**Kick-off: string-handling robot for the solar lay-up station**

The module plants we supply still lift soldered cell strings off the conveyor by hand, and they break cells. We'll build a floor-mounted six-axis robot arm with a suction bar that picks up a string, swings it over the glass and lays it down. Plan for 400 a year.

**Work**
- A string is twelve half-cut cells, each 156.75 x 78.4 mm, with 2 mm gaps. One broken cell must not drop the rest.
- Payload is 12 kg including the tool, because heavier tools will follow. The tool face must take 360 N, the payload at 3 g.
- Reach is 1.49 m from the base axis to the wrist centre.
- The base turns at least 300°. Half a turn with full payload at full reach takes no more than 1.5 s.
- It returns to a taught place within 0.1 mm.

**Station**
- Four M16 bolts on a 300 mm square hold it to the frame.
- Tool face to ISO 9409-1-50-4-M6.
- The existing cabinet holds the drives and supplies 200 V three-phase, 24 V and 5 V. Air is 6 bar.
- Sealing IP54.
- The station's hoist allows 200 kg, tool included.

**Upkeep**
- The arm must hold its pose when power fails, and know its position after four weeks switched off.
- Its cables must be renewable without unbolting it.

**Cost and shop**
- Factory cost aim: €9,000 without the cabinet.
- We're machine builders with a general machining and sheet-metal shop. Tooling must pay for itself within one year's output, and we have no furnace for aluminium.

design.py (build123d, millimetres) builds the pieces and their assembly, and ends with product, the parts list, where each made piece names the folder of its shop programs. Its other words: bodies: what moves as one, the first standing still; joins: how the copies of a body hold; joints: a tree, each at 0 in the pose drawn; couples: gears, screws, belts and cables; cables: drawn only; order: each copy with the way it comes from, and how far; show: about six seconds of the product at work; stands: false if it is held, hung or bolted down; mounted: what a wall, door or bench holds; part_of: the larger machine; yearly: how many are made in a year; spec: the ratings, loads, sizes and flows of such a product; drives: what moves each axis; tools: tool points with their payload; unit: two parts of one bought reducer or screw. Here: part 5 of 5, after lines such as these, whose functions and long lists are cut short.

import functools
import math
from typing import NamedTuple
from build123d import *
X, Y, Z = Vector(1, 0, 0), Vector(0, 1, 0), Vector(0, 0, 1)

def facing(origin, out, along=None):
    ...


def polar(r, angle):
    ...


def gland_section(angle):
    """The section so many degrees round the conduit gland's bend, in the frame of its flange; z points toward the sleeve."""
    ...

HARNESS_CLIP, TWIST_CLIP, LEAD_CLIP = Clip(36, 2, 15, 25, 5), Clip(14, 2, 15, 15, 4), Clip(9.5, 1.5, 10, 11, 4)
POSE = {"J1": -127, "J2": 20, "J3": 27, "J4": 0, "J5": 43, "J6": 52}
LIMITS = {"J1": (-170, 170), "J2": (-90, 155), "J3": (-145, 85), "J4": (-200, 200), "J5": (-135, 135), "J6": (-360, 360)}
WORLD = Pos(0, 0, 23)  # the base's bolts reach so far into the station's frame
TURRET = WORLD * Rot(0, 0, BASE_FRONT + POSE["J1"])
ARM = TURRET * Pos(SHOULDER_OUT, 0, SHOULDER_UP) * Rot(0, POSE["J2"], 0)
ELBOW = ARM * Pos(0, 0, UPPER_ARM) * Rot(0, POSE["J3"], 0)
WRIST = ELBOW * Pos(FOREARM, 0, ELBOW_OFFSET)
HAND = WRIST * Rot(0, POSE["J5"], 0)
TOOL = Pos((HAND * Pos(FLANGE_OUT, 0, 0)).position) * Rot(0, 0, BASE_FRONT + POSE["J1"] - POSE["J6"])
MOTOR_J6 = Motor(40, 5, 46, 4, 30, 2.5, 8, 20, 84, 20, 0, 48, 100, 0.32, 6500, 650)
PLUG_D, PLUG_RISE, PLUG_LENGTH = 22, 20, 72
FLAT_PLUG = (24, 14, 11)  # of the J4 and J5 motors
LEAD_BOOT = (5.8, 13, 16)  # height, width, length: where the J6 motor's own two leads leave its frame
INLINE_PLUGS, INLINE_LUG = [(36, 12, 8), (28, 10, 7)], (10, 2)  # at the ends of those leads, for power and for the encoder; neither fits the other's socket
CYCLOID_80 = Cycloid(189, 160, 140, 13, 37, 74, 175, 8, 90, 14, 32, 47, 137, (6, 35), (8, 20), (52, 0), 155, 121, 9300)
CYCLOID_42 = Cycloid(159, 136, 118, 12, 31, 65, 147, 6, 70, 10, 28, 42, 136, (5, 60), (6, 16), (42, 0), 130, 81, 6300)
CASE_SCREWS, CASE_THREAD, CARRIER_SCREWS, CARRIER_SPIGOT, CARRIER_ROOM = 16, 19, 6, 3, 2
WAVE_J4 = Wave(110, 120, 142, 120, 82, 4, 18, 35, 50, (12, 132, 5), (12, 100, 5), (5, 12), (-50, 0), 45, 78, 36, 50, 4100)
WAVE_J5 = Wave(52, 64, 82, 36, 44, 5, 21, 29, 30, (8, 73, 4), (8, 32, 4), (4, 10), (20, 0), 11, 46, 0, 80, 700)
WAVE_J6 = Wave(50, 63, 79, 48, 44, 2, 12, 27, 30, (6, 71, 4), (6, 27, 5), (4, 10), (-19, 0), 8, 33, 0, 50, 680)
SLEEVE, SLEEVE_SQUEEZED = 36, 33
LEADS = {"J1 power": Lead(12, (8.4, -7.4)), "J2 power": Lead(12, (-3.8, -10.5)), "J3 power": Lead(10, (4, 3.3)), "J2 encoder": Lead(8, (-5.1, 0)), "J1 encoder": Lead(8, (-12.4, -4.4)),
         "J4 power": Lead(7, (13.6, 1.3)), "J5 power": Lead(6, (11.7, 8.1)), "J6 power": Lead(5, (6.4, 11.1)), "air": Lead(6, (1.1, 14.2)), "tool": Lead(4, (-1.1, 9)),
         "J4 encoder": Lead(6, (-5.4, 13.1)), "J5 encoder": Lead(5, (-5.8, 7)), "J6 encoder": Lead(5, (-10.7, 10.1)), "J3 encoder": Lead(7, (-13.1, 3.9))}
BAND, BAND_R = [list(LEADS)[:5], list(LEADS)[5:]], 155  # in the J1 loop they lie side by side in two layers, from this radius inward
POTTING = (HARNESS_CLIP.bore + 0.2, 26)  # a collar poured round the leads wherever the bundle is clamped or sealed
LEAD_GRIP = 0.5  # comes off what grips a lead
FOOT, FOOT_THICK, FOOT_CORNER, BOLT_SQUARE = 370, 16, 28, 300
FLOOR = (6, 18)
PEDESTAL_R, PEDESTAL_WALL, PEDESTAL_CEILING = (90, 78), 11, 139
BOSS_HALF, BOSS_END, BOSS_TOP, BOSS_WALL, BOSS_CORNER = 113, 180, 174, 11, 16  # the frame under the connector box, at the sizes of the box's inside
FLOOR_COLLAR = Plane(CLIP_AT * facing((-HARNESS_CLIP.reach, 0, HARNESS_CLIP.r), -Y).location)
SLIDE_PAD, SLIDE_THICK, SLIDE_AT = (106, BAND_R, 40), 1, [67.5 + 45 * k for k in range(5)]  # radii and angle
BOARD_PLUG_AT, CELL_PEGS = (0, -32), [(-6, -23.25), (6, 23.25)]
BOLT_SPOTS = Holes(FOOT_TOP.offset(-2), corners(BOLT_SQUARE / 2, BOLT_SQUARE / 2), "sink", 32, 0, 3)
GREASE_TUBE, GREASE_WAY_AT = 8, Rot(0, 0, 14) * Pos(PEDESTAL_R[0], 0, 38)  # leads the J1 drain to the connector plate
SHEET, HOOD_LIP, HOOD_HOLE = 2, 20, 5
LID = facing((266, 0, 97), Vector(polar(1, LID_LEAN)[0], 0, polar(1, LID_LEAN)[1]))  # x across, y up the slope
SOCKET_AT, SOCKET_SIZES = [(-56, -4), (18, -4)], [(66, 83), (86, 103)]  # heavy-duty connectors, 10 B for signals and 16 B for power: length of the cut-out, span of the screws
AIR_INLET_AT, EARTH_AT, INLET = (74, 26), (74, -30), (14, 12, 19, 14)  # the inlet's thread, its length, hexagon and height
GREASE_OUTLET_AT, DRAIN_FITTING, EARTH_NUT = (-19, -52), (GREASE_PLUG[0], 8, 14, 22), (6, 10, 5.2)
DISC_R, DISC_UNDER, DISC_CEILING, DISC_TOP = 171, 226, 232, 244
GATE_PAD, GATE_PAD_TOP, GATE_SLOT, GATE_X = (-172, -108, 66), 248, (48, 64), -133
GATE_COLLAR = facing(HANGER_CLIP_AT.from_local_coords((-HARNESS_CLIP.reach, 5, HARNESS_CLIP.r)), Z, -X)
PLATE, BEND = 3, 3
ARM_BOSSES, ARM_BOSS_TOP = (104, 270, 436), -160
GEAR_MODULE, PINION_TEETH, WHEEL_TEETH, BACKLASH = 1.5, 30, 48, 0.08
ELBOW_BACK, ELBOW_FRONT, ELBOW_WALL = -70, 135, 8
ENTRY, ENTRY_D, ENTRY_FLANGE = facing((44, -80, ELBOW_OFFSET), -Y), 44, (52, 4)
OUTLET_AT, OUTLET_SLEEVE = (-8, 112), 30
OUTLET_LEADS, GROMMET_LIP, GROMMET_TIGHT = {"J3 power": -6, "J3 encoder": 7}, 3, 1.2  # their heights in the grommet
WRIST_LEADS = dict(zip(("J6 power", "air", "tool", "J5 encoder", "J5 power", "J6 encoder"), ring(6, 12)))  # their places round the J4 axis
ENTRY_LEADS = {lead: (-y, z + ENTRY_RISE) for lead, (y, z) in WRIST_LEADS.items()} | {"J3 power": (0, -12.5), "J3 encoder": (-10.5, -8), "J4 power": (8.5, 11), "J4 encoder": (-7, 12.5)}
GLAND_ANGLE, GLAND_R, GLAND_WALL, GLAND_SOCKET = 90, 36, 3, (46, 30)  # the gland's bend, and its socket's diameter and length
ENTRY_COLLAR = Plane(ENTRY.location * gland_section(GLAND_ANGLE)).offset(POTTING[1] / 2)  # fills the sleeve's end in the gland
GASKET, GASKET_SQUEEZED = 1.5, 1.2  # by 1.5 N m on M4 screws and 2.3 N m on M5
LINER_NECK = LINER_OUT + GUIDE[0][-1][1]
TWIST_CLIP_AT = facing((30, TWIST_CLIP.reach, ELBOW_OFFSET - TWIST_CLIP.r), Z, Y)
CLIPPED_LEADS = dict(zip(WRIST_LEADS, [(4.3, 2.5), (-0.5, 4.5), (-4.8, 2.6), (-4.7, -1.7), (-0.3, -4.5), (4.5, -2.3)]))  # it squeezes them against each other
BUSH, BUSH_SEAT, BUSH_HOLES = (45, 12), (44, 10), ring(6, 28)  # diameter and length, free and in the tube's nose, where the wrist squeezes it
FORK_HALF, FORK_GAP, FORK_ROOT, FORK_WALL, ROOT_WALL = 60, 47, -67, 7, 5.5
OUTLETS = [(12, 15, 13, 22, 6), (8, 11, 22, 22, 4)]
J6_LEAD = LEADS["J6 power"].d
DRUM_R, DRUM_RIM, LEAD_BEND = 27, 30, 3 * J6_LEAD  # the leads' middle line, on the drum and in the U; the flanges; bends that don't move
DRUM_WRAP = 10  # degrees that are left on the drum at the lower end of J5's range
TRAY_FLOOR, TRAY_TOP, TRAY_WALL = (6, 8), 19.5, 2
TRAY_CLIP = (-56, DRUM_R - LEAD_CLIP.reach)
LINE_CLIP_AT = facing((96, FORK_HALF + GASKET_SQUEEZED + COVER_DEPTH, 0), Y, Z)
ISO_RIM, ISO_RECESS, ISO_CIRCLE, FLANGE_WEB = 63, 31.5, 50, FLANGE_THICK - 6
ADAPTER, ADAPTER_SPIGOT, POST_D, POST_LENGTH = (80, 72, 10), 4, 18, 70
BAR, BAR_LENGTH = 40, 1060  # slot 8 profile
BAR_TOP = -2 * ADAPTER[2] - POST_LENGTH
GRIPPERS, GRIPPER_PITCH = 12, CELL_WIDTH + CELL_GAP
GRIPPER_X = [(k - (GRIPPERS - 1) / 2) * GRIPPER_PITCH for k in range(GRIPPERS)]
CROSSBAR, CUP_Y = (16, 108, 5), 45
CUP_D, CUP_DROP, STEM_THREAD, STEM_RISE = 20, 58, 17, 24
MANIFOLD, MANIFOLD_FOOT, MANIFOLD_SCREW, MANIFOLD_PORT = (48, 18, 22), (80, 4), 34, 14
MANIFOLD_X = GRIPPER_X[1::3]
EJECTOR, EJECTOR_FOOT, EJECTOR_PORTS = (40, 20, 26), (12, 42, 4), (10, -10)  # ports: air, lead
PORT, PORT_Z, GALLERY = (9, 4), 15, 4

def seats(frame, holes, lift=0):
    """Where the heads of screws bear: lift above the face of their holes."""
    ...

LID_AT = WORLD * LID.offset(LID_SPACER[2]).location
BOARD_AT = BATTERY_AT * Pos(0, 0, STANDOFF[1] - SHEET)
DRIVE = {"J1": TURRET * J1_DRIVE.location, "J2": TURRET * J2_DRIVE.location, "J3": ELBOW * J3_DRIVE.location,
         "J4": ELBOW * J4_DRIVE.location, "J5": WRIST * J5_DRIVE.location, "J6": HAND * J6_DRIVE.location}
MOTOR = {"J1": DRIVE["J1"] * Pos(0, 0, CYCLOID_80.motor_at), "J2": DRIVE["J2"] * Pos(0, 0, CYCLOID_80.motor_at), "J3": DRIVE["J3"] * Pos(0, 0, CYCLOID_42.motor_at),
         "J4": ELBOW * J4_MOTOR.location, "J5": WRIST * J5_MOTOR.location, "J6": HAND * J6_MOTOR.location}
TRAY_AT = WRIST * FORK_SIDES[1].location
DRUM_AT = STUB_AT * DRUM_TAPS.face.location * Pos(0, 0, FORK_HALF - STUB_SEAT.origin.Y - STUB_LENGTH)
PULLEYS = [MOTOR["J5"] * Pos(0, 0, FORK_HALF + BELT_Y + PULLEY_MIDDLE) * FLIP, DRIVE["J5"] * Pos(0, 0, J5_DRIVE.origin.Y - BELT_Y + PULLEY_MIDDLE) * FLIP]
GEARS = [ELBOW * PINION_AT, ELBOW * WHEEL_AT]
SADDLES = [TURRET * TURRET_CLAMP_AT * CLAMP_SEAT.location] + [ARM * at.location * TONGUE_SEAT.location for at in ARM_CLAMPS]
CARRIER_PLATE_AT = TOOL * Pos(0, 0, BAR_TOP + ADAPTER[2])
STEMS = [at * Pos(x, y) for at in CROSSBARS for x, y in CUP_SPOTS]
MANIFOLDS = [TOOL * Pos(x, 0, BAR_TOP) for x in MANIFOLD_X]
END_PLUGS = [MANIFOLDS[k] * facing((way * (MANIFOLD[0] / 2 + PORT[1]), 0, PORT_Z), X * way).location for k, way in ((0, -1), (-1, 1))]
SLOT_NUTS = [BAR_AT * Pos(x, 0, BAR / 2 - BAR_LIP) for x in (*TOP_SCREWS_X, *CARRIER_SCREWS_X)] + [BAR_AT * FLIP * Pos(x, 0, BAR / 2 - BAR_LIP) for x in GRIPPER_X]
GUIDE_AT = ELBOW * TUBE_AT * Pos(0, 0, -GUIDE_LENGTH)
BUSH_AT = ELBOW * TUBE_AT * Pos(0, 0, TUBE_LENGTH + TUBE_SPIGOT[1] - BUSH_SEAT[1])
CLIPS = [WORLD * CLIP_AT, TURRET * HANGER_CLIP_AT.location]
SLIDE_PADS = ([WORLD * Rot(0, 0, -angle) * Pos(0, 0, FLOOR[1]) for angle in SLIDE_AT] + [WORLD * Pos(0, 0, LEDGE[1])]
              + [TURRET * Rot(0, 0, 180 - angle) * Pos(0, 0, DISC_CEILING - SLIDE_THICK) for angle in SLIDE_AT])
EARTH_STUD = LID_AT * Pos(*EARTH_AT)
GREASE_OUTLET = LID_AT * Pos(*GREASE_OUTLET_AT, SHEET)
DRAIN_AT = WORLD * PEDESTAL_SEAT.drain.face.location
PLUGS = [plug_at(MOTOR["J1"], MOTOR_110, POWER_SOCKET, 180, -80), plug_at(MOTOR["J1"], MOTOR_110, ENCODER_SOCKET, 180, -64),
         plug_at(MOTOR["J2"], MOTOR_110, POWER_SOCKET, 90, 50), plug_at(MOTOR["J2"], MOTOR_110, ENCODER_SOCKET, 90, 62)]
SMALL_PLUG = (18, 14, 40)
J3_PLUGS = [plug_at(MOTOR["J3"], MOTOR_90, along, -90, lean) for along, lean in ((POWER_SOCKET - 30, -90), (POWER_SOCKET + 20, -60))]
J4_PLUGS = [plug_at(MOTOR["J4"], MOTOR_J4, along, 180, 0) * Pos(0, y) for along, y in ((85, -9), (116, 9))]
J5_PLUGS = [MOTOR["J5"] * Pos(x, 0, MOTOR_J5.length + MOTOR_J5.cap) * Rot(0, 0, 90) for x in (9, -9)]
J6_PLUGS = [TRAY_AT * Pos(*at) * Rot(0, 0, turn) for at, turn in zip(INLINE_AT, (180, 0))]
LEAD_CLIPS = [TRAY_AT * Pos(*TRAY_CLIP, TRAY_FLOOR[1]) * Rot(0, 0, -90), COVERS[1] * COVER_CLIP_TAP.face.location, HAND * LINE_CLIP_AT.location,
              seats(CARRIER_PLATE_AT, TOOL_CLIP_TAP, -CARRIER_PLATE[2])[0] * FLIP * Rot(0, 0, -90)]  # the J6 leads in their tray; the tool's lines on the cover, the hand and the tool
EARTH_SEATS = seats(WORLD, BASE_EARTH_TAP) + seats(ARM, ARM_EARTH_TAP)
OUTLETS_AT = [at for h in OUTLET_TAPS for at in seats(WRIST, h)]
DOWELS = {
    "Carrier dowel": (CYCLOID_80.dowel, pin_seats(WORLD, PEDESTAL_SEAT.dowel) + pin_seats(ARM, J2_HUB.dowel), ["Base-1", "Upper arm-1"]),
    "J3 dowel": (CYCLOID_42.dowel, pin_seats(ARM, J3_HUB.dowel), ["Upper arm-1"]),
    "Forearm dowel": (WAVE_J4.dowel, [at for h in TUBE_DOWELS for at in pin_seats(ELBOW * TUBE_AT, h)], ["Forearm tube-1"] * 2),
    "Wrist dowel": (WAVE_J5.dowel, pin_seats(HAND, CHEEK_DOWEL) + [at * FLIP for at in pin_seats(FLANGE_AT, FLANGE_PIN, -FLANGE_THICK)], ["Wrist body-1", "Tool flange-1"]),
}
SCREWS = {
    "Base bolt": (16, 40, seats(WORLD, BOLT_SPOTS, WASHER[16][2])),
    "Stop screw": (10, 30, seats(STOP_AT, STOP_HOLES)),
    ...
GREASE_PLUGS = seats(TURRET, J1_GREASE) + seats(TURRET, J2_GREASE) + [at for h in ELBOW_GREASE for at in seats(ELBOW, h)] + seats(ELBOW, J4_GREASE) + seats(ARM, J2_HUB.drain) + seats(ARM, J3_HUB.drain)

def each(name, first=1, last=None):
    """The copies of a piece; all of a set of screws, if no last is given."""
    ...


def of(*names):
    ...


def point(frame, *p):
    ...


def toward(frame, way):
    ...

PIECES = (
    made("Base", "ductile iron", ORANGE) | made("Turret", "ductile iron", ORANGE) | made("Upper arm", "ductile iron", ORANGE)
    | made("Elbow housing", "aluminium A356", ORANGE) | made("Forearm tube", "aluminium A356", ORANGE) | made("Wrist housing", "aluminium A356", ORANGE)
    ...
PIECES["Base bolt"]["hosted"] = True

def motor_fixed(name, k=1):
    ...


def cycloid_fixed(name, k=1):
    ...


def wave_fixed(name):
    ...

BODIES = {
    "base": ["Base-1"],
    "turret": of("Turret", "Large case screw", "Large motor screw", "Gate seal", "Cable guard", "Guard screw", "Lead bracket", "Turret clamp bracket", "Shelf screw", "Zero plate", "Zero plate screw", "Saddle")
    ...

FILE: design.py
def hinge(name, on, moves, frame, way):
    limits = {"range": [v - POSE[name] for v in LIMITS[name]]} if name in LIMITS else {}
    return {"name": name, "type": "hinge", "on": on, "moves": moves, "at": point(frame, 0, 0, 0), "axis": toward(frame, way), **limits}


def drive(joint, name, k, rated, peak, speed):
    return {"joint": joint, "by": [f"{name} motor stator-{k}", f"{name} motor rotor-{k}"], "rated": rated, "peak": peak, "speed": speed, "brake": True}


def put(what, frame, way, travel):
    return {"put": what if isinstance(what, list) else [what], "from": toward(frame, way), "travel": travel}


def screw_in(name, first=1, last=None, travel=0):
    _, length, places = SCREWS[name]
    return put(each(name, first, last), places[first - 1], Z, travel or length + 5)


def from_the_sides(name, places, rise, frame, side):
    """Pieces that come in from two sides, and then go down their own axis."""
    way, middle = Vector(toward(frame, side)), sum((at.position for at in places), Vector()) / len(places)
    return [{"put": [f"{name}-{k}" for k, at in enumerate(places, 1) if (at.position - middle).dot(way) * sign >= 1e-3 * sign], "path": [toward(places[0], Z * rise), toward(frame, side * sign * 150)]} for sign in (1, -1)]


def group(name, *steps):
    return {"group": name, "steps": [{"put": step} if isinstance(step, list) else step for step in steps]}


def reducer_steps(j, name, k):
    """A cycloidal reducer with its O-ring, from one side of the housing."""
    return [group(f"{j} reducer", cycloid_fixed(name, k) + [f"{name} reducer carrier-{k}"], {"put": [f"{name} O-ring-{k}"], "in_place": "opened"}),  # the O-ring is stretched over the pilot
            put(f"@{j} reducer", DRIVE[j], -Z, 110), screw_in(f"{name} case screw", CASE_SCREWS * (k - 1) + 1, CASE_SCREWS * k)]


def motor_steps(j, name, k):
    """The seal, and the motor with its input gear, from the other side."""
    at = DRIVE[j]
    return [put(f"{name} shaft seal-{k}", at, Z, 40),
            group(f"{j} motor", motor_fixed(name, k) + [f"{name} motor rotor-{k}"], put(f"{name} input gear-{k}", at, -Z, 60), screw_in(f"{name} gear screw", k, k)),
            put(f"@{j} motor", at, Z, 350 if j == "J1" else 110), screw_in(f"{name} motor screw", 4 * k - 3, 4 * k, 300),
            *[{"put": [f"{name} motor plug-{n}"], "path": [toward((PLUGS if name == "Large" else J3_PLUGS)[n - 1], Z * 10), toward(at, Z * 160)]} for n in (2 * k - 1, 2 * k)]]


def dowel_in(name, k=1):
    (_, length), places, _ = DOWELS[name]
    return put(f"{name}-{k}", places[k - 1], Z, length)


def whole_motor(j):
    return motor_fixed(j) + [f"{j} motor rotor-1"]


def whole_wave(j):
    return wave_fixed(j) + [f"{j} flexspline-1", f"{j} wave generator-1"]


def grease_plugs(*numbers):
    return [put(f"Grease plug-{k}", GREASE_PLUGS[k - 1], Z, 15) for k in numbers]


def clamp_bracket(copy, k):
    return group(f"clamp {k}", [copy], put(each("Saddle nut", 2 * k - 1, 2 * k), SADDLES[k - 1], -Z, 8))


def bonding_steps(k):
    return [put(f"Bonding washer-{k}", EARTH_SEATS[k - 1], Z, 10), screw_in("Bonding screw", k, k)]


def saddle_steps(k):
    return [put(f"Saddle-{k}", SADDLES[k - 1], Z, 30), screw_in("Saddle screw", 2 * k - 1, 2 * k)]


ORDER = [
    # The base lies on a stand that is open under the pedestal. The bare turret balances on the J1 carrier and finds its place by the dowel; it is screwed from below before it takes its motors.
    {"put": ["Base-1"]}, put(each("Slide pad", 1, 6), WORLD, Z, 220), put("Wall film-1", WORLD, Z, 220), put("Felt ring-1", WORLD, Z, 10), dowel_in("Carrier dowel"), put("Drain fitting-1", WORLD, -Z, 170),
    group("turret", ["Turret-1"], *grease_plugs(1, 2, 3, 4), put(each("Blanking plug", 1, 4), TURRET, Z, 15), put(each("Slide pad", 7, 11), TURRET, -Z, 45), *reducer_steps("J1", "Large", 1)),
    group("floor clip", ["Harness clip-1"], put("Harness collar-1", CLIPS[0], Y, 25)), put("@floor clip", WORLD, Z, 220), screw_in("Clip screw", 1, 1, 220),
    put("@turret", WORLD, Z, 120), screw_in("J1 carrier screw"),
    put("Lead bracket-1", TURRET, Z, 40), clamp_bracket("Turret clamp bracket-1", 1), put("@clamp 1", TURRET, Z, 40), screw_in("Shelf screw"), put("Buffer-1", TURRET, Z, 15), put("Buffer-2", TURRET, X, 15),
    *motor_steps("J1", "Large", 1), *reducer_steps("J2", "Large", 2), *motor_steps("J2", "Large", 2), put("Zero plate-1", TURRET, Z, 20), screw_in("Zero plate screw"),
    group("hanger", ["Harness hanger-1"], put("Hanger nut-1", TURRET, -X, 8), put("Harness clip-2", TURRET, -Z, 20), put("Harness collar-2", TURRET, Z, 25), screw_in("Clip screw", 2, 2)),
    put("@hanger", TURRET, Z, 30), put("Gate seal-1", TURRET, Z, 20), put("Cable guard-1", TURRET, Z, 50), screw_in("Guard screw"), *saddle_steps(1),
    group("stop", ["Stop block-1"], put("Stop pad-1", WORLD, Y, 12), put("Stop pad-2", WORLD, -Y, 12)), put("@stop", WORLD, Z, 30), screw_in("Stop screw"),
    *bonding_steps(1), put("Sill strip-1", WORLD, X, 10),
    group("connector box", ["Connector box-1"], put("Box floor-1", WORLD, -Z, 25), put("Box rim-1", LID_AT, Z, 10),
          put(each("Clinch nut", 1, 6), LID_AT, -Z, 10), put(each("Standoff", 1, 4), WORLD, -Y, 10), put("Roof strip-1", WORLD, -X, 40)),
    put("@connector box", WORLD, X, 110), put(each("Box screw", 1, 4), WORLD, Y, 12), put(each("Box screw", 5, 8), WORLD, -Y, 12), put("Rating plate-1", WORLD, -Y, 10),
    put("Battery gasket-1", WORLD, Y, 10), group("board", ["Backup board-1"], put(each("Cell holder", 1, 6), WORLD, Y, 10)), put("@board", WORLD, Y, 20), put(each("Pillar", 1, 4), WORLD, Y, 25),
    put(each("Backup cell", 1, 6), WORLD, Y, 20), put("Battery cover-1", WORLD, Y, 30), put(each("Sealing washer", 1, 4), WORLD, Y, 5), screw_in("Battery cover screw"),
    group("connector plate", ["Connector plate-1"], put(each("Clinch nut", 7, 14), LID_AT, -Z, 10), put(of("Panel socket", "Power socket"), LID_AT, Z, 20), screw_in("Socket screw"),
          put(of("Air inlet", "Grease outlet"), LID_AT, Z, 20), put(each("Inlet nut", 1, 2), LID_AT, -Z, 15), put("Outlet plug-1", LID_AT, Z, 20),
          put("Earth washer-1", LID_AT, -Z, 10), screw_in("Earth screw"), *[put(copy, LID_AT, Z, 20) for copy in ("Earth nut-1", "Earth washer-2", "Earth nut-2")],
          put("Lid gasket-1", LID_AT, -Z, 20), put(each("Lid spacer", 1, 6), LID_AT, -Z, 10)),
    put("@connector plate", LID_AT, Z, 30), screw_in("Lid screw"),
    group("upper arm", ["Upper arm-1"], put("Buffer-3", ARM, -X, 15), put("Buffer-4", ARM, X, 15), dowel_in("Carrier dowel", 2), dowel_in("J3 dowel"), *grease_plugs(10, 11), *bonding_steps(2)),
    put("@upper arm", ARM, -Y, 40), screw_in("J2 carrier screw"),
    group("elbow", ["Elbow housing-1"], *grease_plugs(5, 6, 7), put(each("Grease plug", 8, 9), ELBOW, -X, 160), *reducer_steps("J3", "J3", 1), *motor_steps("J3", "J3", 1), {"put": ["Lead strap-1"], "in_place": "tied"},
          put("J4 shaft seal-1", ELBOW, X, 70),
          group("twist clamp", ["Twist bracket-1"], put("Clinch nut-15", ELBOW, -Z, 8), put("Twist clip-1", ELBOW, Z, 10), screw_in("Twist clip screw")),
          put("@twist clamp", ELBOW, -X, 160), screw_in("Twist bracket screw", travel=160),
          group("J4 motor", whole_motor("J4"), put("J4 pinion-1", ELBOW, X, 35), put("Pinion set screw-1", GEARS[0], Y, 25)), put("@J4 motor", ELBOW, -X, 190), screw_in("J4 motor screw", travel=170),
          {"put": each("J4 motor plug", 1, 2), "path": [toward(ELBOW, -Z * 8), toward(ELBOW, -X * 90)]},
          group("J4 reducer", whole_wave("J4"), put("J4 wheel-1", ELBOW, -X, 35), put("Wheel set screw-1", GEARS[1], Y, 15)), put("@J4 reducer", ELBOW, X, 60), screw_in("J4 case screw"),
          put("Conduit gland-1", ELBOW, -Y, 20), screw_in("Gland screw"), put("Gland collar-1", ELBOW, ENTRY_COLLAR.z_dir, 35)),
    put("@elbow", ARM, Y, 60), screw_in("J3 carrier screw"),
    *[step for k in (2, 3) for step in (clamp_bracket(f"Arm clamp bracket-{k - 1}", k), put(f"@clamp {k}", ARM, -Y, 70))], screw_in("Arm bracket screw"), *saddle_steps(2), *saddle_steps(3),
    group("cable tube", ["Cable tube-1"], {"put": ["Cable tube O-ring-1"], "in_place": "opened"}), put("@cable tube", ELBOW, X, 105), screw_in("Cable tube screw"), put("Tube liner-1", ELBOW, X, 110),
    group("forearm tube", ["Forearm tube-1"], dowel_in("Forearm dowel", 1), dowel_in("Forearm dowel", 2)), put("@forearm tube", ELBOW, X, 20),
    *from_the_sides("J4 output screw", SCREWS["J4 output screw"][2], 25, ELBOW, Z), put("Lead bush-1", ELBOW, X, 15),
    group("wrist", ["Wrist housing-1"], put(of("Air outlet", "Tool socket"), WRIST, Z, 15), put("Wrist body-1", HAND, X, 140), dowel_in("Wrist dowel", 1),
          put(whole_wave("J5"), WRIST, -Y, 35), screw_in("J5 case screw"), screw_in("J5 output screw"),
          put("J5 stub-1", WRIST, Y, 40), screw_in("Stub screw", travel=40), put(of("Support bearing inner ring", "Support bearing outer ring"), WRIST, Y, 40),
          group("J6 drive", ["J6 motor plate-1"], put(whole_motor("J6"), HAND, -X, 30), screw_in("J6 motor screw"),
                group("J6 hub", ["J6 wave generator-1"], put("J6 set screw-1", DRIVE["J6"], -X, 20)), put("@J6 hub", HAND, X, 20),  # its set screw is then tightened through the key hole
                put("J6 blanking plug-1", DRIVE["J6"], -X, 10), put(wave_fixed("J6") + ["J6 flexspline-1"], HAND, X, 20)),
          put("@J6 drive", HAND, X, 150), screw_in("J6 case screw"),  # the motor's leads go ahead of it, and out through the stub
          group("flange", ["Tool flange-1"], dowel_in("Wrist dowel", 2)), put("@flange", HAND, X, 15), screw_in("Flange screw"),
          group("line arm", ["Line arm-1"], put("Clinch nut-16", HAND, -Y, 8)), put("@line arm", HAND, X, 25), screw_in("Line arm screw"),
          group("J5 motor", ["J5 motor plate-1"], put(whole_motor("J5"), WRIST, Y, 35), screw_in("J5 motor screw"), put("Pulley-1", WRIST, -Y, 25), put("Pulley set screw-1", PULLEYS[0], X, 20)),
          put("@J5 motor", WRIST, -Y, 110), screw_in("Motor plate screw"), put("Pulley-2", WRIST, -Y, 20), put("Pulley set screw-2", PULLEYS[1], X, 20),
          {"put": ["Timing belt-1"], "in_place": "wound"},  # it goes on with the second pulley, and the motor is then slid back to tension it
          put(each("J5 motor plug", 1, 2), WRIST, Y, 35), put(of("J6 lead plug", "J6 encoder plug"), WRIST, Y, 15), screw_in("Lead plug screw"),
          put("Lead tray-1", WRIST, Y, 25), put("Lead clip-1", WRIST, Y, 25), screw_in("Tray screw", travel=35), put("Lead drum-1", WRIST, Y, 25), put("Drum cap-1", WRIST, Y, 10), screw_in("Drum screw")),
    put("@wrist", WRIST, X, 20), *from_the_sides("Neck screw", SCREWS["Neck screw"][2], 25, ELBOW, Z),  # an angle driver tightens these beside the tube
    *[step for k, way in ((1, -Y), (2, Y)) for step in (put(f"Wrist gasket-{k}", WRIST, way, 35), put(f"Wrist cover-{k}", WRIST, way, 35), screw_in("Wrist cover screw", 6 * k - 5, 6 * k))],
    put("Elbow gasket-1", ELBOW, -X, 10), put("Elbow cover-1", ELBOW, -X, 10), screw_in("Elbow cover screw"), put("Grommet-1", ELBOW, -X, 20),
    *from_the_sides("Base washer", seats(WORLD, BOLT_SPOTS), 10, WORLD, Y), *from_the_sides("Base bolt", SCREWS["Base bolt"][2], 45, WORLD, Y),
    put(of("Cabinet plug", "Power plug"), LID_AT, Z, 25),
    group("adapter", ["Adapter plate-1"], put("Adapter dowel-1", TOOL, Z, 20), put(each("Post", 1, 4), TOOL, -Z, 10), screw_in("Post screw", 1, 4)),
    put("@adapter", TOOL, -Z, 20), screw_in("Adapter screw"),
    group("bar", ["Suction bar-1"], put(each("Slot nut", 1, len(SLOT_NUTS)), TOOL, X, BAR_LENGTH), put("Carrier plate-1", TOOL, Z, 10), screw_in("Bar screw"), put("Ejector-1", TOOL, Z, 10), screw_in("Ejector screw"),
          put("Lead clip-4", TOOL, Z, 15), screw_in("Lead clip screw", 3, 3),
          put(each("Manifold", 1, 4), TOOL, Z, 10), screw_in("Manifold screw"), *[put(f"Port plug-{k}", at, Z, 10) for k, at in enumerate(END_PLUGS, 1)]),
    put("@bar", TOOL, -Z, 40), screw_in("Post screw", 5),
    put(each("Crossbar", 1, GRIPPERS), TOOL, -Z, 10), screw_in("Crossbar screw"), put(each("Cup stem", 1, len(STEMS)), TOOL, -Z, 30),
    put(each("Stem nut", 1, len(STEMS)), TOOL, Z, 25), put(each("Suction cup", 1, len(STEMS)), TOOL, -Z, 15),
    *[step for k in (2, 3) for step in (put(f"Lead clip-{k}", WRIST, Y, 15), screw_in("Lead clip screw", k - 1, k - 1))],
]


def run(body, frame, *marks):
    """Points of a cable on one body; each mark is x, y, z and then its heading."""
    return [[body, point(frame, *m[:3]), toward(frame, Vector(m[3:]).normalized())] for m in marks]


def cable(d, finish, *runs):
    return {"d": d, "finish": finish, "through": [mark for r in runs for mark in r]}


def lead_cable(lead, *runs):
    return cable(LEADS[lead].d, POWER_LEAD if "power" in lead else WHITE if lead == "air" else GREY, *runs)


def sections(last, *marks):
    """The sections of a bundle that runs without twist through marks to the plane last."""
    planes = [last]
    for m in marks[::-1]:
        after, way = planes[0], Vector(m[3:]).normalized()
        planes.insert(0, Plane(m[:3], x_dir=after.x_dir - (after.z_dir + way) * (after.x_dir.dot(way) / (1 + after.z_dir.dot(way))), z_dir=way))
    return planes


def in_bundle(body, frame, at, *planes):
    return [mark for plane in planes for mark in run(body, frame * plane.location, (*at, 0, 0, 0, 1))]


def through_collar(body, frame, lead, collar, *marks):
    return in_bundle(body, frame, LEADS[lead].at, *sections(collar.offset(-POTTING[1] / 2), *marks), collar.offset(POTTING[1] / 2))


def in_band(lead):
    """Its way in the J1 loop: along the floor, up in a U that rolls round the pedestal, and back under the turret."""
    d, inner = LEADS[lead].d, lead in BAND[1]
    r = BAND_R - sum(LEADS[other].d for other in BAND[inner][:BAND[inner].index(lead)]) - d / 2
    middle, rise = (DISC_CEILING + FLOOR[1]) / 2, (DISC_CEILING - FLOOR[1]) / 2 - SLIDE_THICK - inner * LEADS[BAND[0][0]].d - d / 2
    start, end = -BAND_ENDS[0], POSE["J1"] - BAND_ENDS[1]
    turn = (start + end - LOOP_ANGLE) / 2
    mark = lambda angle, level, ahead=0: (*polar(r, angle), middle - level * rise, *polar(level, angle - 90), ahead)
    bend = [mark(turn - math.degrees(ahead * rise / r), level, ahead) for level, ahead in (polar(1, angle) for angle in range(30, 180, 30))]
    return run("base", WORLD, *[mark(start + (turn - start) * k / 4, 1) for k in range(5)], *bend) + run("turret", WORLD, mark(turn, -1), mark(end, -1))


def base_loop(lead, *runs):
    """From the connector plate in a service loop round the box, through the window and the floor's clip, the J1 loop and the gate."""
    behind = lambda at: (*LID.from_local_coords((*at, -8)), *-LID.z_dir)
    start = [] if lead == "air" else [behind((SOCKET_AT[1][0], -26)), POWER_BEND] if "power" in lead else [behind(SOCKET_AT[0])]
    inlet = run("base", LID_AT, (*AIR_INLET_AT, SHEET - INLET[1], 0, 0, -1)) + run("base", WORLD, *AIR_BEND) if lead == "air" else []
    return lead_cable(lead, inlet, through_collar("base", WORLD, lead, FLOOR_COLLAR, *start, *SERVICE_LOOP), in_band(lead), through_collar("turret", TURRET, lead, GATE_COLLAR, GATE_BEND),
                      *runs or [in_bundle("turret", TURRET, LEADS[lead].at, GATE_COLLAR.offset(POTTING[1] / 2 + 6))])


def lead_end(body, plug, d, length):
    return run(body, plug, (length, 0, d, -1, 0, 0))


def flat_end(body, plug, size=FLAT_PLUG, end=1, way=-1):
    return run(body, plug, (end * size[0] / 2, 0, size[2] / 2, way, 0, 0))


SILVER, GREY, POWER_LEAD, EARTH_LEAD, WHITE = "#b4b4b8 plastic", "grey rubber", "#b8734a rubber", "#9bb53a plastic", "white plastic"
SERVICE_LOOP = [(204, 42, 152, 0, 1, 0), (204, 90, 103, 0, 0, -1), (194, 42, 55, -0.45, -1, -0.05), (160, 0, 54, -1, -0.9, -0.1)]  # lets the connector plate come 100 mm off
POWER_BEND, AIR_BEND = (205, 5, 109, -0.2, -0.1, 1), [(213, 52, 94, -0.7, -1, -0.8), (197, 15, 125, 0.1, 0.6, 1)]
LOOP_ANGLE, BAND_ENDS = 200, (78, 55)  # degrees: the two flat runs of the J1 loop together, and where they end, short of the window's middle and of the gate's
GATE_BEND = (-124, 42, 180, -0.3, -1, 0)
SLEEVE_START = (-131, -18, GATE_PAD_TOP + 14)  # where the arm's leads enter the sleeve
TIE = 2  # cable ties on the turret: their thickness, and each one's place and heading
LEAD_TIES, SLEEVE_TIES = [(-126, 56, 322, 0.4, 1, 0.8), (-88, 112, 384, 0.6, -0.1, 1)], [(-114, -100, 288, 0.5, -1, -0.2), (-44, -191, 291, 0.9, -1, 0)]
TWIST_BEND = 24
GROMMET_X = ELBOW_BACK - GASKET_SQUEEZED - PLATE - GROMMET_LIP
COIL_AT, COIL_R, COIL_PITCH, COIL_TURNS = (-14, 62, -38), 20, 11, 4  # its start, behind the posts; the tool's two lines are coiled side by side


def from_gland(lead):
    """Through the collar, round the gland's bend and into the elbow."""
    outlet = gland_section(GLAND_ANGLE)
    way = [outlet * Pos(0, 0, POTTING[1]), outlet, gland_section(GLAND_ANGLE / 2), gland_section(0), Pos(0, 0, -ELBOW_WALL)]
    return [mark for at in way for mark in run("elbow", ELBOW * ENTRY.location * at, (*ENTRY_LEADS[lead], 0, 0, 0, -1))]


def wrist_lead(lead, *runs):
    """From the elbow's gland round to the clip on the J4 axis, and straight through the liner to the bush; the 470 mm between these two take all of the twist."""
    (x, _, z), r = ENTRY.origin, TWIST_BEND
    clip = facing((TWIST_CLIP_AT.origin.X + TWIST_CLIP.width / 2, 0, z), X)
    bends = sections(clip, (x - r, -2 * r, z, -1, 0, 0), (x - 2 * r, -r, z, 0, 1, 0), (x - r, 0, z, 1, 0, 0))
    hole = BUSH_HOLES[list(WRIST_LEADS).index(lead)]
    return lead_cable(lead, from_gland(lead), in_bundle("elbow", ELBOW, CLIPPED_LEADS[lead], *bends), run("forearm", GUIDE_AT, (*WRIST_LEADS[lead], 2 * LINER_NECK, 0, 0, 1)),
                      run("forearm", BUSH_AT, (*hole, 0, 0, 0, 1), (*hole, BUSH_SEAT[1], 0, 0, 1)), *runs)


def j3_lead(lead, *marks):
    """From the elbow's gland under the wrist's leads, and out through the grommet."""
    return lead_cable(lead, from_gland(lead), run("elbow", ELBOW, *marks, *[(x, -OUTLET_AT[0], OUTLET_AT[1] + OUTLET_LEADS[lead], -1, 0, 0) for x in (ELBOW_BACK + 10, GROMMET_X)]))


def j5_lead(lead, plug, *marks):
    """Under the motor's lower corner to its cap."""
    return wrist_lead(lead, run("forearm", WRIST, *marks), flat_end("forearm", plug))


def j6_leads(lead, k, marks, tail, inside):
    """Behind the J5 motor to its plug in the tray. The motor's own lead runs from there through the clip, the U and the drum's slot, and down the stub."""
    plug, size, end = J6_PLUGS[k], INLINE_PLUGS[k], 1 - 2 * k
    level = TRAY_TOP - (k + 0.5) * (J6_LEAD - LEAD_GRIP / 2)
    turn = TRAY_CLIP[0] - LEAD_CLIP.width / 2 - DRUM_R * math.radians(LIMITS["J5"][1] - POSE["J5"]) / 2
    wrap = DRUM_WRAP + POSE["J5"] - LIMITS["J5"][0]
    round_about = lambda x, r, angle: (x + polar(r, angle)[0], polar(r, angle)[1], level, *polar(1, angle + 90), 0)
    loop = run("forearm", TRAY_AT, *tail, round_about(TRAY_CLIP[0] + LEAD_CLIP.width / 2, DRUM_R, 90), *[round_about(turn, DRUM_R, angle) for angle in (90, 180, 270)], round_about(0, DRUM_R, 270))
    wound = run("hand", DRUM_AT, *[round_about(0, DRUM_R, wrap * n / 3) for n in (-2, -1, 0)], *[round_about(DRUM_R - LEAD_BEND, LEAD_BEND, angle) for angle in (60, 120)])
    boot = run("hand", MOTOR["J6"], ((MOTOR_J6.size + LEAD_BOOT[0]) / 2, -end * LEAD_BOOT[1] / 4, MOTOR_J6.length - LEAD_BOOT[2], 0, 0, 1))
    return [wrist_lead(lead, run("forearm", WRIST, *marks), flat_end("forearm", plug, size, end, -end)),
            lead_cable(lead, flat_end("forearm", plug, size, -end, -end), loop, wound, run("hand", HAND, *inside), boot)]


def tool_lead(lead, outlet, *marks):
    """Over the J5 motor's upper corner to its outlet. A line of its own runs from there to a clip on the cover, in a loop of 170 mm outside the cover to the clip on the hand,
    and through a self-retracting coil, which pays out for J6, to the clip on the tool."""
    _, _, rise, length, d = OUTLETS[outlet]
    port, (x, y, z), apart, lift = EJECTOR_PORTS[outlet], COIL_AT, COIL_PITCH / 2 * outlet, (LEAD_CLIP.bore - d) * (outlet - 0.5)
    coil = [(x - apart + COIL_PITCH * n / 4, y + polar(COIL_R, -90 * n)[0], z + polar(COIL_R, -90 * n)[1], COIL_PITCH / (2 * math.pi * COIL_R), *polar(1, -90 * n - 90)) for n in range(4 * COIL_TURNS + 1)]
    in_clip = lambda body, k, way: run(body, LEAD_CLIPS[k], *[(-LEAD_CLIP.reach, end * way * LEAD_CLIP.width / 2, LEAD_CLIP.r + lift, 0, way, 0) for end in (-1, 1)])
    side = LINE_CLIP_AT.origin.Y + LEAD_CLIP.r + lift
    return [wrist_lead(lead, run("forearm", WRIST, *marks), run("forearm", OUTLETS_AT[outlet], (0, 0, -FORK_WALL, 0, 0, 1))),
            lead_cable(lead, run("forearm", OUTLETS_AT[outlet], (length, 0, rise, 1, 0, 0)), run("forearm", WRIST, (-84, side + 2 + 5 * outlet, 14 + 2 * outlet, 1, -0.1 - 0.4 * outlet, -0.3 - 0.2 * outlet)), in_clip("forearm", 1, -1),
                       run("forearm", WRIST, (17, side, 15, 1, 0, -0.5)), in_clip("hand", 2, 1), run("flange", TOOL, (-52, 66 + apart, -20, 1, 0.5, 0), *coil, (57, 86 + apart, -72 + lift, 1, 0, -0.2)),
                       in_clip("flange", 3, -1), run("flange", CARRIER_PLATE_AT, (port, EJECTOR[1] / 2 + PORT[1], PORT_Z, 0, -1, 0)))]


def vacuum_tube(way, x0, z0, rise, x1):
    """From an end port to the next manifold's."""
    z1 = BAR_TOP + PORT_Z
    return cable(6, WHITE, run("flange", TOOL, (way * (x0 + PORT[1]), 0, z0, way, 0, 0), (way * (x0 + x1) / 2, 0, BAR_TOP + rise, way, 0, (z1 - z0) / 40), (way * (x1 - PORT[1]), 0, z1, way, 0, 0)))


def cup_tube(k):
    """From a port of the nearest manifold in a bow to the top of stem k."""
    x, side = GRIPPER_X[k // 2], 1 - 2 * (k % 2)
    port = MANIFOLD_X[k // 6] + (k // 2 % 3 - 1) * MANIFOLD_PORT
    top, z = BAR_TOP - BAR - CROSSBAR[2] + STEM_RISE, BAR_TOP + PORT_Z
    bow = [((port + x) / 2, side * (CUP_Y - 3), z + 5, x - port, side * 12, -8)] if abs(x - port) > 1 else []
    return cable(4, WHITE, run("flange", TOOL, (port, side * (MANIFOLD[1] / 2 + PORT[1]), z, 0, side, 0), *bow, (x, side * CUP_Y, top, 0, 0, -1)))


def cable_tie(d, mark):
    """Round a cable on the turret; its head is left off"""
    at = TURRET * Plane(mark[:3], z_dir=mark[3:]).location
    return cable(TIE, WHITE, run("turret", at, *[(*polar((d + TIE - LEAD_GRIP) / 2, angle), 0, *polar(1, angle + 90), 0) for angle in range(0, 361, 90)]))


def in_saddle(body, k, way):
    return run(body, SADDLES[k], (0, 0, SLEEVE_SQUEEZED / 2, way, 0, 0))

# Supply, all from the cabinet, which is left out and holds the fuses; its stop button opens two channels that take the drives' torque away and let the brakes fall.
#   Motor power: 3 x 200 V AC from six servo drives, through Power socket-1, which no signal plug fits. Rated and peak currents: J1 and J2 8 and 24 A (2.5 mm2, on the 40 A pins),
#     J3 5 and 15 A (1.5 mm2, on two 10 A pins a phase), J4 2.7 and 8 A, J5 1.7 and 5 A, J6 1 and 3 A (0.5 mm2). Each motor's brown lead carries its phases, its earth and its brake pair.
#   Brakes: 24 V DC, 3.2 A in all (J1 and J2 0.9 A, J3 0.5 A, J4 to J6 0.3 A), one output of the cabinet each, in the same leads; 27 of the 36 small pins are in use.
#   Encoders: 5 V DC, 0.9 A in all, and one serial pair each, from the drives through Panel socket-1 and each motor's grey lead.
#   Encoder back-up: 3.6 V, 0.1 mA each, from the six cells of Backup board-1, each behind its diode and resistor, to the grey leads at Panel socket-1. The cells are changed with the cabinet on.
#   Tool: 24 V DC, 0.2 A for the ejector's valve and its vacuum switch (one output, one input) through Tool socket-1, and air at 0.59 MPa from Air inlet-1 through Air outlet-1, both to Ejector-1.
#     Their coil holds 500 mm of each line; a full turn of J6 either way winds 330 mm round the posts.
#   Earth: 6 mm2 from the cabinet to the outer nut of Earth screw-1, a fixed stud, and from under its head to Bonding screw-1 on the base and to Power socket-1. The sleeve takes a core to
#     Bonding screw-2 on the upper arm; the other links are earthed through their motors' frames. The seats of these screws are left bare; their ring lugs are not drawn
# The leads of J3 to J6 and the tool run on unbroken in the sleeve; each stretch is drawn as a cable of its own
# Each layer of the J1 loop is laced flat and greased, and the U leaves the thickest lead a radius of 8 diameters; the lacing is not drawn
# The harness is renewed on the installed robot: guard, seal and hanger lift off, a long driver frees the floor's clip through the gate with J1 at -35, and the loop is drawn out upward on a cord.
CABLES = [
    base_loop("J1 power", run("turret", TURRET, *LEAD_TIES), lead_end("turret", PLUGS[0], PLUG_RISE, PLUG_LENGTH)),
    base_loop("J2 power", run("turret", TURRET, (-85, 76, 311, 1, 0.7, 0.1), (-10, 112, 318, 1, 0.5, 0.3)), lead_end("turret", PLUGS[2], PLUG_RISE, PLUG_LENGTH)),
    base_loop("J1 encoder", run("turret", TURRET, (-106, 47, 345, 0.2, 0.8, 1), (-84, 100, 440, 0.3, -0.1, 1)), lead_end("turret", PLUGS[1], PLUG_RISE, PLUG_LENGTH)),
    base_loop("J2 encoder", run("turret", TURRET, (-121, 41, 308, 0.2, 0.9, 0.1), (-74, 100, 299, 1, 0.7, -0.1), (20, 150, 320, 1, 0.7, 0.4)), lead_end("turret", PLUGS[3], PLUG_RISE, PLUG_LENGTH)),
    *[base_loop(lead) for lead in ENTRY_LEADS],
    cable(GREASE_TUBE, WHITE, run("base", DRAIN_AT, (0, 0, DRAIN_FITTING[3], 0, 0, 1)), run("base", WORLD * GREASE_WAY_AT, (-PEDESTAL_WALL - 8, 0, 0, 1, 0, 0), (6, 0, 0, 1, 0, 0)),
          run("base", WORLD, (BOSS_END - 10, 30, 31, 1, -0.1, 0), (204, -8, 30, 0, -1, 0), (204, -66, 30, 0, -1, 0), (206, -94, 58, 0.1, 0, 1), (212, -66, 84, 0.2, 1, -0.1), (228, -32, 62, 0.8, 0.8, -0.7)),
          run("base", GREASE_OUTLET, (0, 0, -INLET[1], 0, 0, 1))),
    cable(6, GREY, run("base", BOARD_AT, (*BOARD_PLUG_AT, -8, 0, 0, -1)), run("base", WORLD, (238, 70, 67, 0, -0.8, -1), (243, 24, 35, 0.1, -0.8, 0), (232, -11, 87, -0.5, 0, 1), (221, -38, 120, 0.4, -0.9, 0.1)),
          run("base", LID_AT, (SOCKET_AT[0][0], SOCKET_AT[0][1] + 24, -10, 0, 0, 1))),
    cable(4, EARTH_LEAD, run("base", EARTH_STUD, (0, 0, -8, 0, 0, -1)), run("base", WORLD, (248, 58, 48, 0, -0.7, -1), (232, 44, 26, -1, 0, 0), (214, 72, 26, 0, 1, 0)), run("base", EARTH_SEATS[0], (0, 0, 6, 0, 0, -1))),
    cable(4, EARTH_LEAD, run("base", EARTH_STUD, (0, 0, -8, 0, 0, -1)), run("base", LID_AT, (52, -2, -26, -0.6, 0.8, 0), (SOCKET_AT[1][0] + 8, SOCKET_AT[1][1] + 30, -10, 0, 0, 1))),
    cable(4, EARTH_LEAD, run("upper arm", ARM, (0, -186, ARM_BOSSES[1] - 70, -0.6, 0, 1)), run("upper arm", EARTH_SEATS[1], (0, -4, 3, 0, 1, 0))),
    # 770 mm lie between the third saddle and the gland's collar, so that it bends no tighter than 3.5 diameters anywhere in J3's range
    cable(SLEEVE, SILVER, run("turret", TURRET, (*SLEEVE_START, 0, -0.3, 1), (-129, -57, 292, 0.2, -1, 0.2), SLEEVE_TIES[0]), in_saddle("turret", 0, -1),
          run("turret", TURRET, SLEEVE_TIES[1], (1, -233, 281, 1, -0.7, -0.5), (131, -261, 253, 1, -0.2, 0.3)), run("upper arm", TURRET, (197, -290, 367, -0.2, -0.1, 1)), in_saddle("upper arm", 1, -1),
          run("upper arm", ARM, (0, -186, 170, 0, 0, 1), (0, -186, 370, 0, 0, 1)), in_saddle("upper arm", 2, 1),
          run("upper arm", TURRET, (417, -349, 979, 1, -0.8, 0.3), (558, -408, 1008, 1, 0, 0.2)), run("elbow", TURRET, (687, -328, 1034, 0.5, 1, 0.1), (682, -189, 1044, -0.6, 1, 0.1)),
          run("elbow", ELBOW * ENTRY_COLLAR.location, (0, 0, POTTING[1] / 2, 0, 0, -1))),
    cable(OUTLET_SLEEVE, SILVER, run("elbow", ELBOW, (GROMMET_X, -OUTLET_AT[0], OUTLET_AT[1], -1, 0, 0), (-132, 62, 72, 0, 1, -0.5), (-82, 124, 66, 1, 0.5, 0.1))),
    j3_lead("J3 power", (12, -22, 110, -1, 0.7, -0.2)),
    j3_lead("J3 encoder", (4, -32, 122, -1, 0.8, -0.1)),
    *[lead_cable(lead, run("elbow", ELBOW, (-82, 124 + y, 66, 1, 0.5, 0.1)), lead_end("elbow", plug, *SMALL_PLUG[1:])) for (lead, y), plug in zip(OUTLET_LEADS.items(), J3_PLUGS)],
    lead_cable("J4 power", from_gland("J4 power"), run("elbow", ELBOW, (44, -28, 159, -0.6, 1, 0.1)), flat_end("elbow", J4_PLUGS[0])),
    lead_cable("J4 encoder", from_gland("J4 encoder"), run("elbow", ELBOW, (26, -30, 160, -0.6, 1, 0.1)), flat_end("elbow", J4_PLUGS[1])),
    j5_lead("J5 power", J5_PLUGS[0], (-161, 5, -25, 0.8, 0.6, -1), (-143, 29, -39, 0.8, 1, 0)),
    j5_lead("J5 encoder", J5_PLUGS[1], (-163, -7, -21, 0.3, 0.5, -0.9), (-158, 14, -38, 0.3, 1, -0.3), (-149, 33, -38, 0.7, 1, 0.5)),
    *j6_leads("J6 power", 0, [(-163, 34, 3, -0.1, 1, -0.1), (-129, 58, 9, 1, 0, 0.2)], [(-46, -8, 8, 0.9, 0.8, 0.5), (-36, 9, 16, 0.1, 0.9, 0.2)], [(1, 41, 8, -0.4, -1, -0.3)]),
    *j6_leads("J6 encoder", 1, [(-164, 29, -5, 0, 0.8, 0.1), (-135, 58, 0, 0.9, 0.2, 0.1)], [(-52, -3, 4, 1, -0.1, 0), (-36, 12, 9, 0, 1, 0.3)], [(-7, 54, 5, 0.2, -0.9, -0.1), (-4, 40, 2, 0.1, -1, -0.3)]),
    *tool_lead("air", 0, (-163, 17, 22, 0, 1, 0.4), (-161, 27, 24, 0.5, 1, 0.1)),
    *tool_lead("tool", 1, (-158, -6, 29, 0.8, 0.6, 1), (-139, 12, 38, 0.8, 1, -0.2), (-132, 31, 32, 0.2, 0.9, 0.1)),
    *[vacuum_tube(way, *ends) for way in (1, -1)
      for ends in ((EJECTOR[0] / 2, BAR_TOP + ADAPTER[2] + PORT_Z, 21, MANIFOLD_X[2] - MANIFOLD[0] / 2), (MANIFOLD_X[2] + MANIFOLD[0] / 2, BAR_TOP + PORT_Z, 55, MANIFOLD_X[3] - MANIFOLD[0] / 2))],
    *[cup_tube(k) for k in range(len(STEMS))],
    *[cable_tie(d, mark) for d, marks in ((LEADS["J1 power"].d, LEAD_TIES), (SLEEVE, SLEEVE_TIES)) for mark in marks],
]


def air(frame, start, end, bar, way):
    return {"of": "air", "bar": bar, "in": point(frame, *start), "out": point(frame, *end), "bore": way}


# The foundry heat-treats the aluminium castings to T6 before they are machined, and their loaded threads are two diameters deep or more.
# The screws of the reducers, motors and flanges are of class 12.9, and all go in with thread locker but the earth screws, which serrated lugs lock.
# Liquid sealant goes on the faces of reducers, motors and flanges, on the blanking plugs' threads, and between the frame's milled sides and the connector box; it is not drawn
product = {
    "name": "Six-axis handling robot, 12 kg, with suction bar",
    "yearly": 400,
    "pieces": PIECES,
    "bodies": BODIES,
    "joins": [["Box floor-1", "Connector box-1", "weld"], ["Box rim-1", "Connector box-1", "weld"], ["Box rim-1", "Box floor-1", "weld"],
              ["Rating plate-1", "Connector box-1", "glue"], ["Lid gasket-1", "Connector plate-1", "glue"], ["Felt ring-1", "Base-1", "glue"],
              ["Roof strip-1", "Connector box-1", "glue"], ["Sill strip-1", "Base-1", "glue"], ["Battery gasket-1", "Connector box-1", "glue"], ["Wall film-1", "Base-1", "glue"],
              *[[f"Slide pad-{k}", "Base-1" if k <= 6 else "Turret-1", "glue"] for k in range(1, len(SLIDE_PADS) + 1)],
              *[[f"Harness collar-{k}", f"Harness clip-{k}", "clamp"] for k in (1, 2)], ["Gland collar-1", "Conduit gland-1", "press"], ["Lead bush-1", "Forearm tube-1", "press"],
              *[[f"{name}-{k}", host, "press"] for name, (_, _, hosts) in DOWELS.items() for k, host in enumerate(hosts, 1)],
              ["Outlet plug-1", "Grease outlet-1", "press"], ["Port plug-1", "Manifold-1", "press"], ["Port plug-2", "Manifold-4", "press"],
              ["Lead strap-1", "J3 motor stator-1", "tie"], ["Grommet-1", "Elbow cover-1", "snap"], ["Adapter dowel-1", "Adapter plate-1", "press"],
              ["J3 shaft seal-1", "Elbow housing-1", "press"], ["J4 shaft seal-1", "Elbow housing-1", "press"], ["Support bearing inner ring-1", "J5 stub-1", "press"],
              *[[f"Large shaft seal-{k}", "Turret-1", "press"] for k in (1, 2)],
              ["Cabinet plug-1", "Panel socket-1", "press"], ["Power plug-1", "Power socket-1", "press"],  # they are pushed in and then held by the sockets' levers
              *[join for k in range(1, 7) for join in ([f"Cell holder-{k}", "Backup board-1", "solder"], [f"Backup cell-{k}", f"Cell holder-{k}", "snap"])],
              *[[f"Clinch nut-{k}", "Box rim-1" if k <= 6 else "Connector plate-1", "press"] for k in range(1, 15)],
              ["Clinch nut-15", "Twist bracket-1", "press"], ["Clinch nut-16", "Line arm-1", "press"], ["Hanger nut-1", "Harness hanger-1", "press"],
              *[[f"Standoff-{k}", "Connector box-1", "press"] for k in range(1, 5)],
              *[[f"Saddle nut-{k}", "Turret clamp bracket-1" if k <= 2 else f"Arm clamp bracket-{(k - 1) // 2}", "press"] for k in range(1, 7)],
              *[[f"Suction cup-{k}", f"Cup stem-{k}", "press"] for k in range(1, len(STEMS) + 1)]],
    "joints": [hinge("J1", "base", "turret", DRIVE["J1"], Z), hinge("J2", "turret", "upper arm", DRIVE["J2"], Z), hinge("J3", "upper arm", "elbow", DRIVE["J3"], Z),
               hinge("J4", "elbow", "forearm", DRIVE["J4"], -Z), hinge("J5", "forearm", "hand", DRIVE["J5"], -Z), hinge("J6", "hand", "flange", DRIVE["J6"], -Z),
               *[hinge(f"{j} rotor", on, f"{j} rotor", MOTOR[j], way) for j, on, way in (("J1", "turret", Z), ("J2", "turret", Z), ("J3", "elbow", Z), ("J4", "elbow", -Z), ("J5", "forearm", Z), ("J6", "hand", -Z))],
               hinge("J4 input", "elbow", "J4 input", DRIVE["J4"], -Z), hinge("J5 input", "forearm", "J5 input", DRIVE["J5"], -Z)],
    "couples": [{"follows": "J1 rotor", "drive": "J1", "ratio": -CYCLOID_80.ratio, "between": ["Large input gear-1", "Large reducer carrier-1"], "unit": True},
                {"follows": "J2 rotor", "drive": "J2", "ratio": CYCLOID_80.ratio, "between": ["Large input gear-2", "Large reducer carrier-2"], "unit": True},
                {"follows": "J3 rotor", "drive": "J3", "ratio": -CYCLOID_42.ratio, "between": ["J3 input gear-1", "J3 reducer carrier-1"], "unit": True},
                {"follows": "J4 input", "drive": "J4", "ratio": -WAVE_J4.ratio, "between": ["J4 wave generator-1", "J4 flexspline-1"], "unit": True},
                {"follows": "J4 rotor", "drive": "J4 input", "ratio": -WHEEL_TEETH / PINION_TEETH, "between": ["J4 pinion-1", "J4 wheel-1"]},
                {"follows": "J5 input", "drive": "J5", "ratio": -WAVE_J5.ratio, "between": ["J5 wave generator-1", "J5 flexspline-1"], "unit": True},
                {"follows": "J5 rotor", "drive": "J5 input", "between": ["Pulley-1", "Pulley-2"], "belt": "Timing belt-1"},
                {"follows": "J6 rotor", "drive": "J6", "ratio": -WAVE_J6.ratio, "between": ["J6 wave generator-1", "J6 flexspline-1"], "unit": True}],
    # motor torque x ratio x 0.8 (cycloidal) or 0.7 to 0.75 (strain wave); at J5 the reducer's own rating is the lesser, and the drive limits its current to that
    "drives": [drive("J1", "Large", 1, 580, 1740, 238), drive("J2", "Large", 2, 580, 1740, 238), drive("J3", "J3", 1, 259, 777, 285),
               drive("J4", "J4", 1, 70, 210, 480), drive("J5", "J5", 1, 29, 56, 412), drive("J6", "J6", 1, 12, 35, 705)],
    "tools": [{"on": "Tool flange-1", "at": point(TOOL, 0, 0, 0), "payload_kg": 12}],
    "cables": CABLES,
    "order": ORDER,
    "show": [{"move": {"J2": -12, "J3": -6, "J5": 18}, "seconds": 0.8},
             {"move": {"J1": 175, "J2": -8, "J3": -14, "J4": 25, "J5": 22, "J6": 175}, "seconds": 1.8},
             {"move": {"J1": 175, "J2": 24, "J3": -20, "J4": 0, "J5": -4, "J6": 175}, "seconds": 0.9},
             {"move": {"J2": -12, "J3": -6, "J5": 18}, "seconds": 0.7},
             {"move": {"J1": 0, "J6": 0}, "seconds": 1.4},
             {"move": {"J2": 0, "J3": 0, "J5": 0}, "seconds": 0.7}],
    "stands": False,
    "mounted": ["Base-1", *each("Base bolt")],
    "part_of": "solar module lay-up station",
    "spec": {"grams": 168000, "ip": 54, "volts": 200,
             "loads": [{"on": "Tool flange-1", "newtons": 360, "way": [0, 0, -1], "at": point(TOOL, 0, 0, 0)}],  # the payload at 3 g
             # the vacuum's way, piece by piece between the tubes: through the ejector's nozzle and gallery, along each manifold and to a cup's port, and up a stem
             "flows": [air(CARRIER_PLATE_AT, (EJECTOR_PORTS[0], EJECTOR[1] / 2, PORT_Z), (EJECTOR_PORTS[0], 1 - EJECTOR[1] / 2, PORT_Z), 6, 1.5),
                       air(CARRIER_PLATE_AT, (EJECTOR[0] / 2, 0, PORT_Z), (-EJECTOR[0] / 2, 0, PORT_Z), 0.6, 3),
                       air(MANIFOLDS[2], (-MANIFOLD[0] / 2, 0, PORT_Z), (MANIFOLD[0] / 2, 0, PORT_Z), 0.6, 3),
                       air(MANIFOLDS[3], (-MANIFOLD[0] / 2, 0, PORT_Z), (MANIFOLD_PORT, MANIFOLD[1] / 2 + 2, PORT_Z), 0.6, 2),
                       air(STEMS[0], (0, 0, 2 - CUP_DROP), (0, 0, STEM_RISE - 1), 0.6, 2)],
             "mates": [["Base-1", f"holes {BOLT_SQUARE}"], ["Tool flange-1", f"PCD {ISO_CIRCLE}"]]},
}
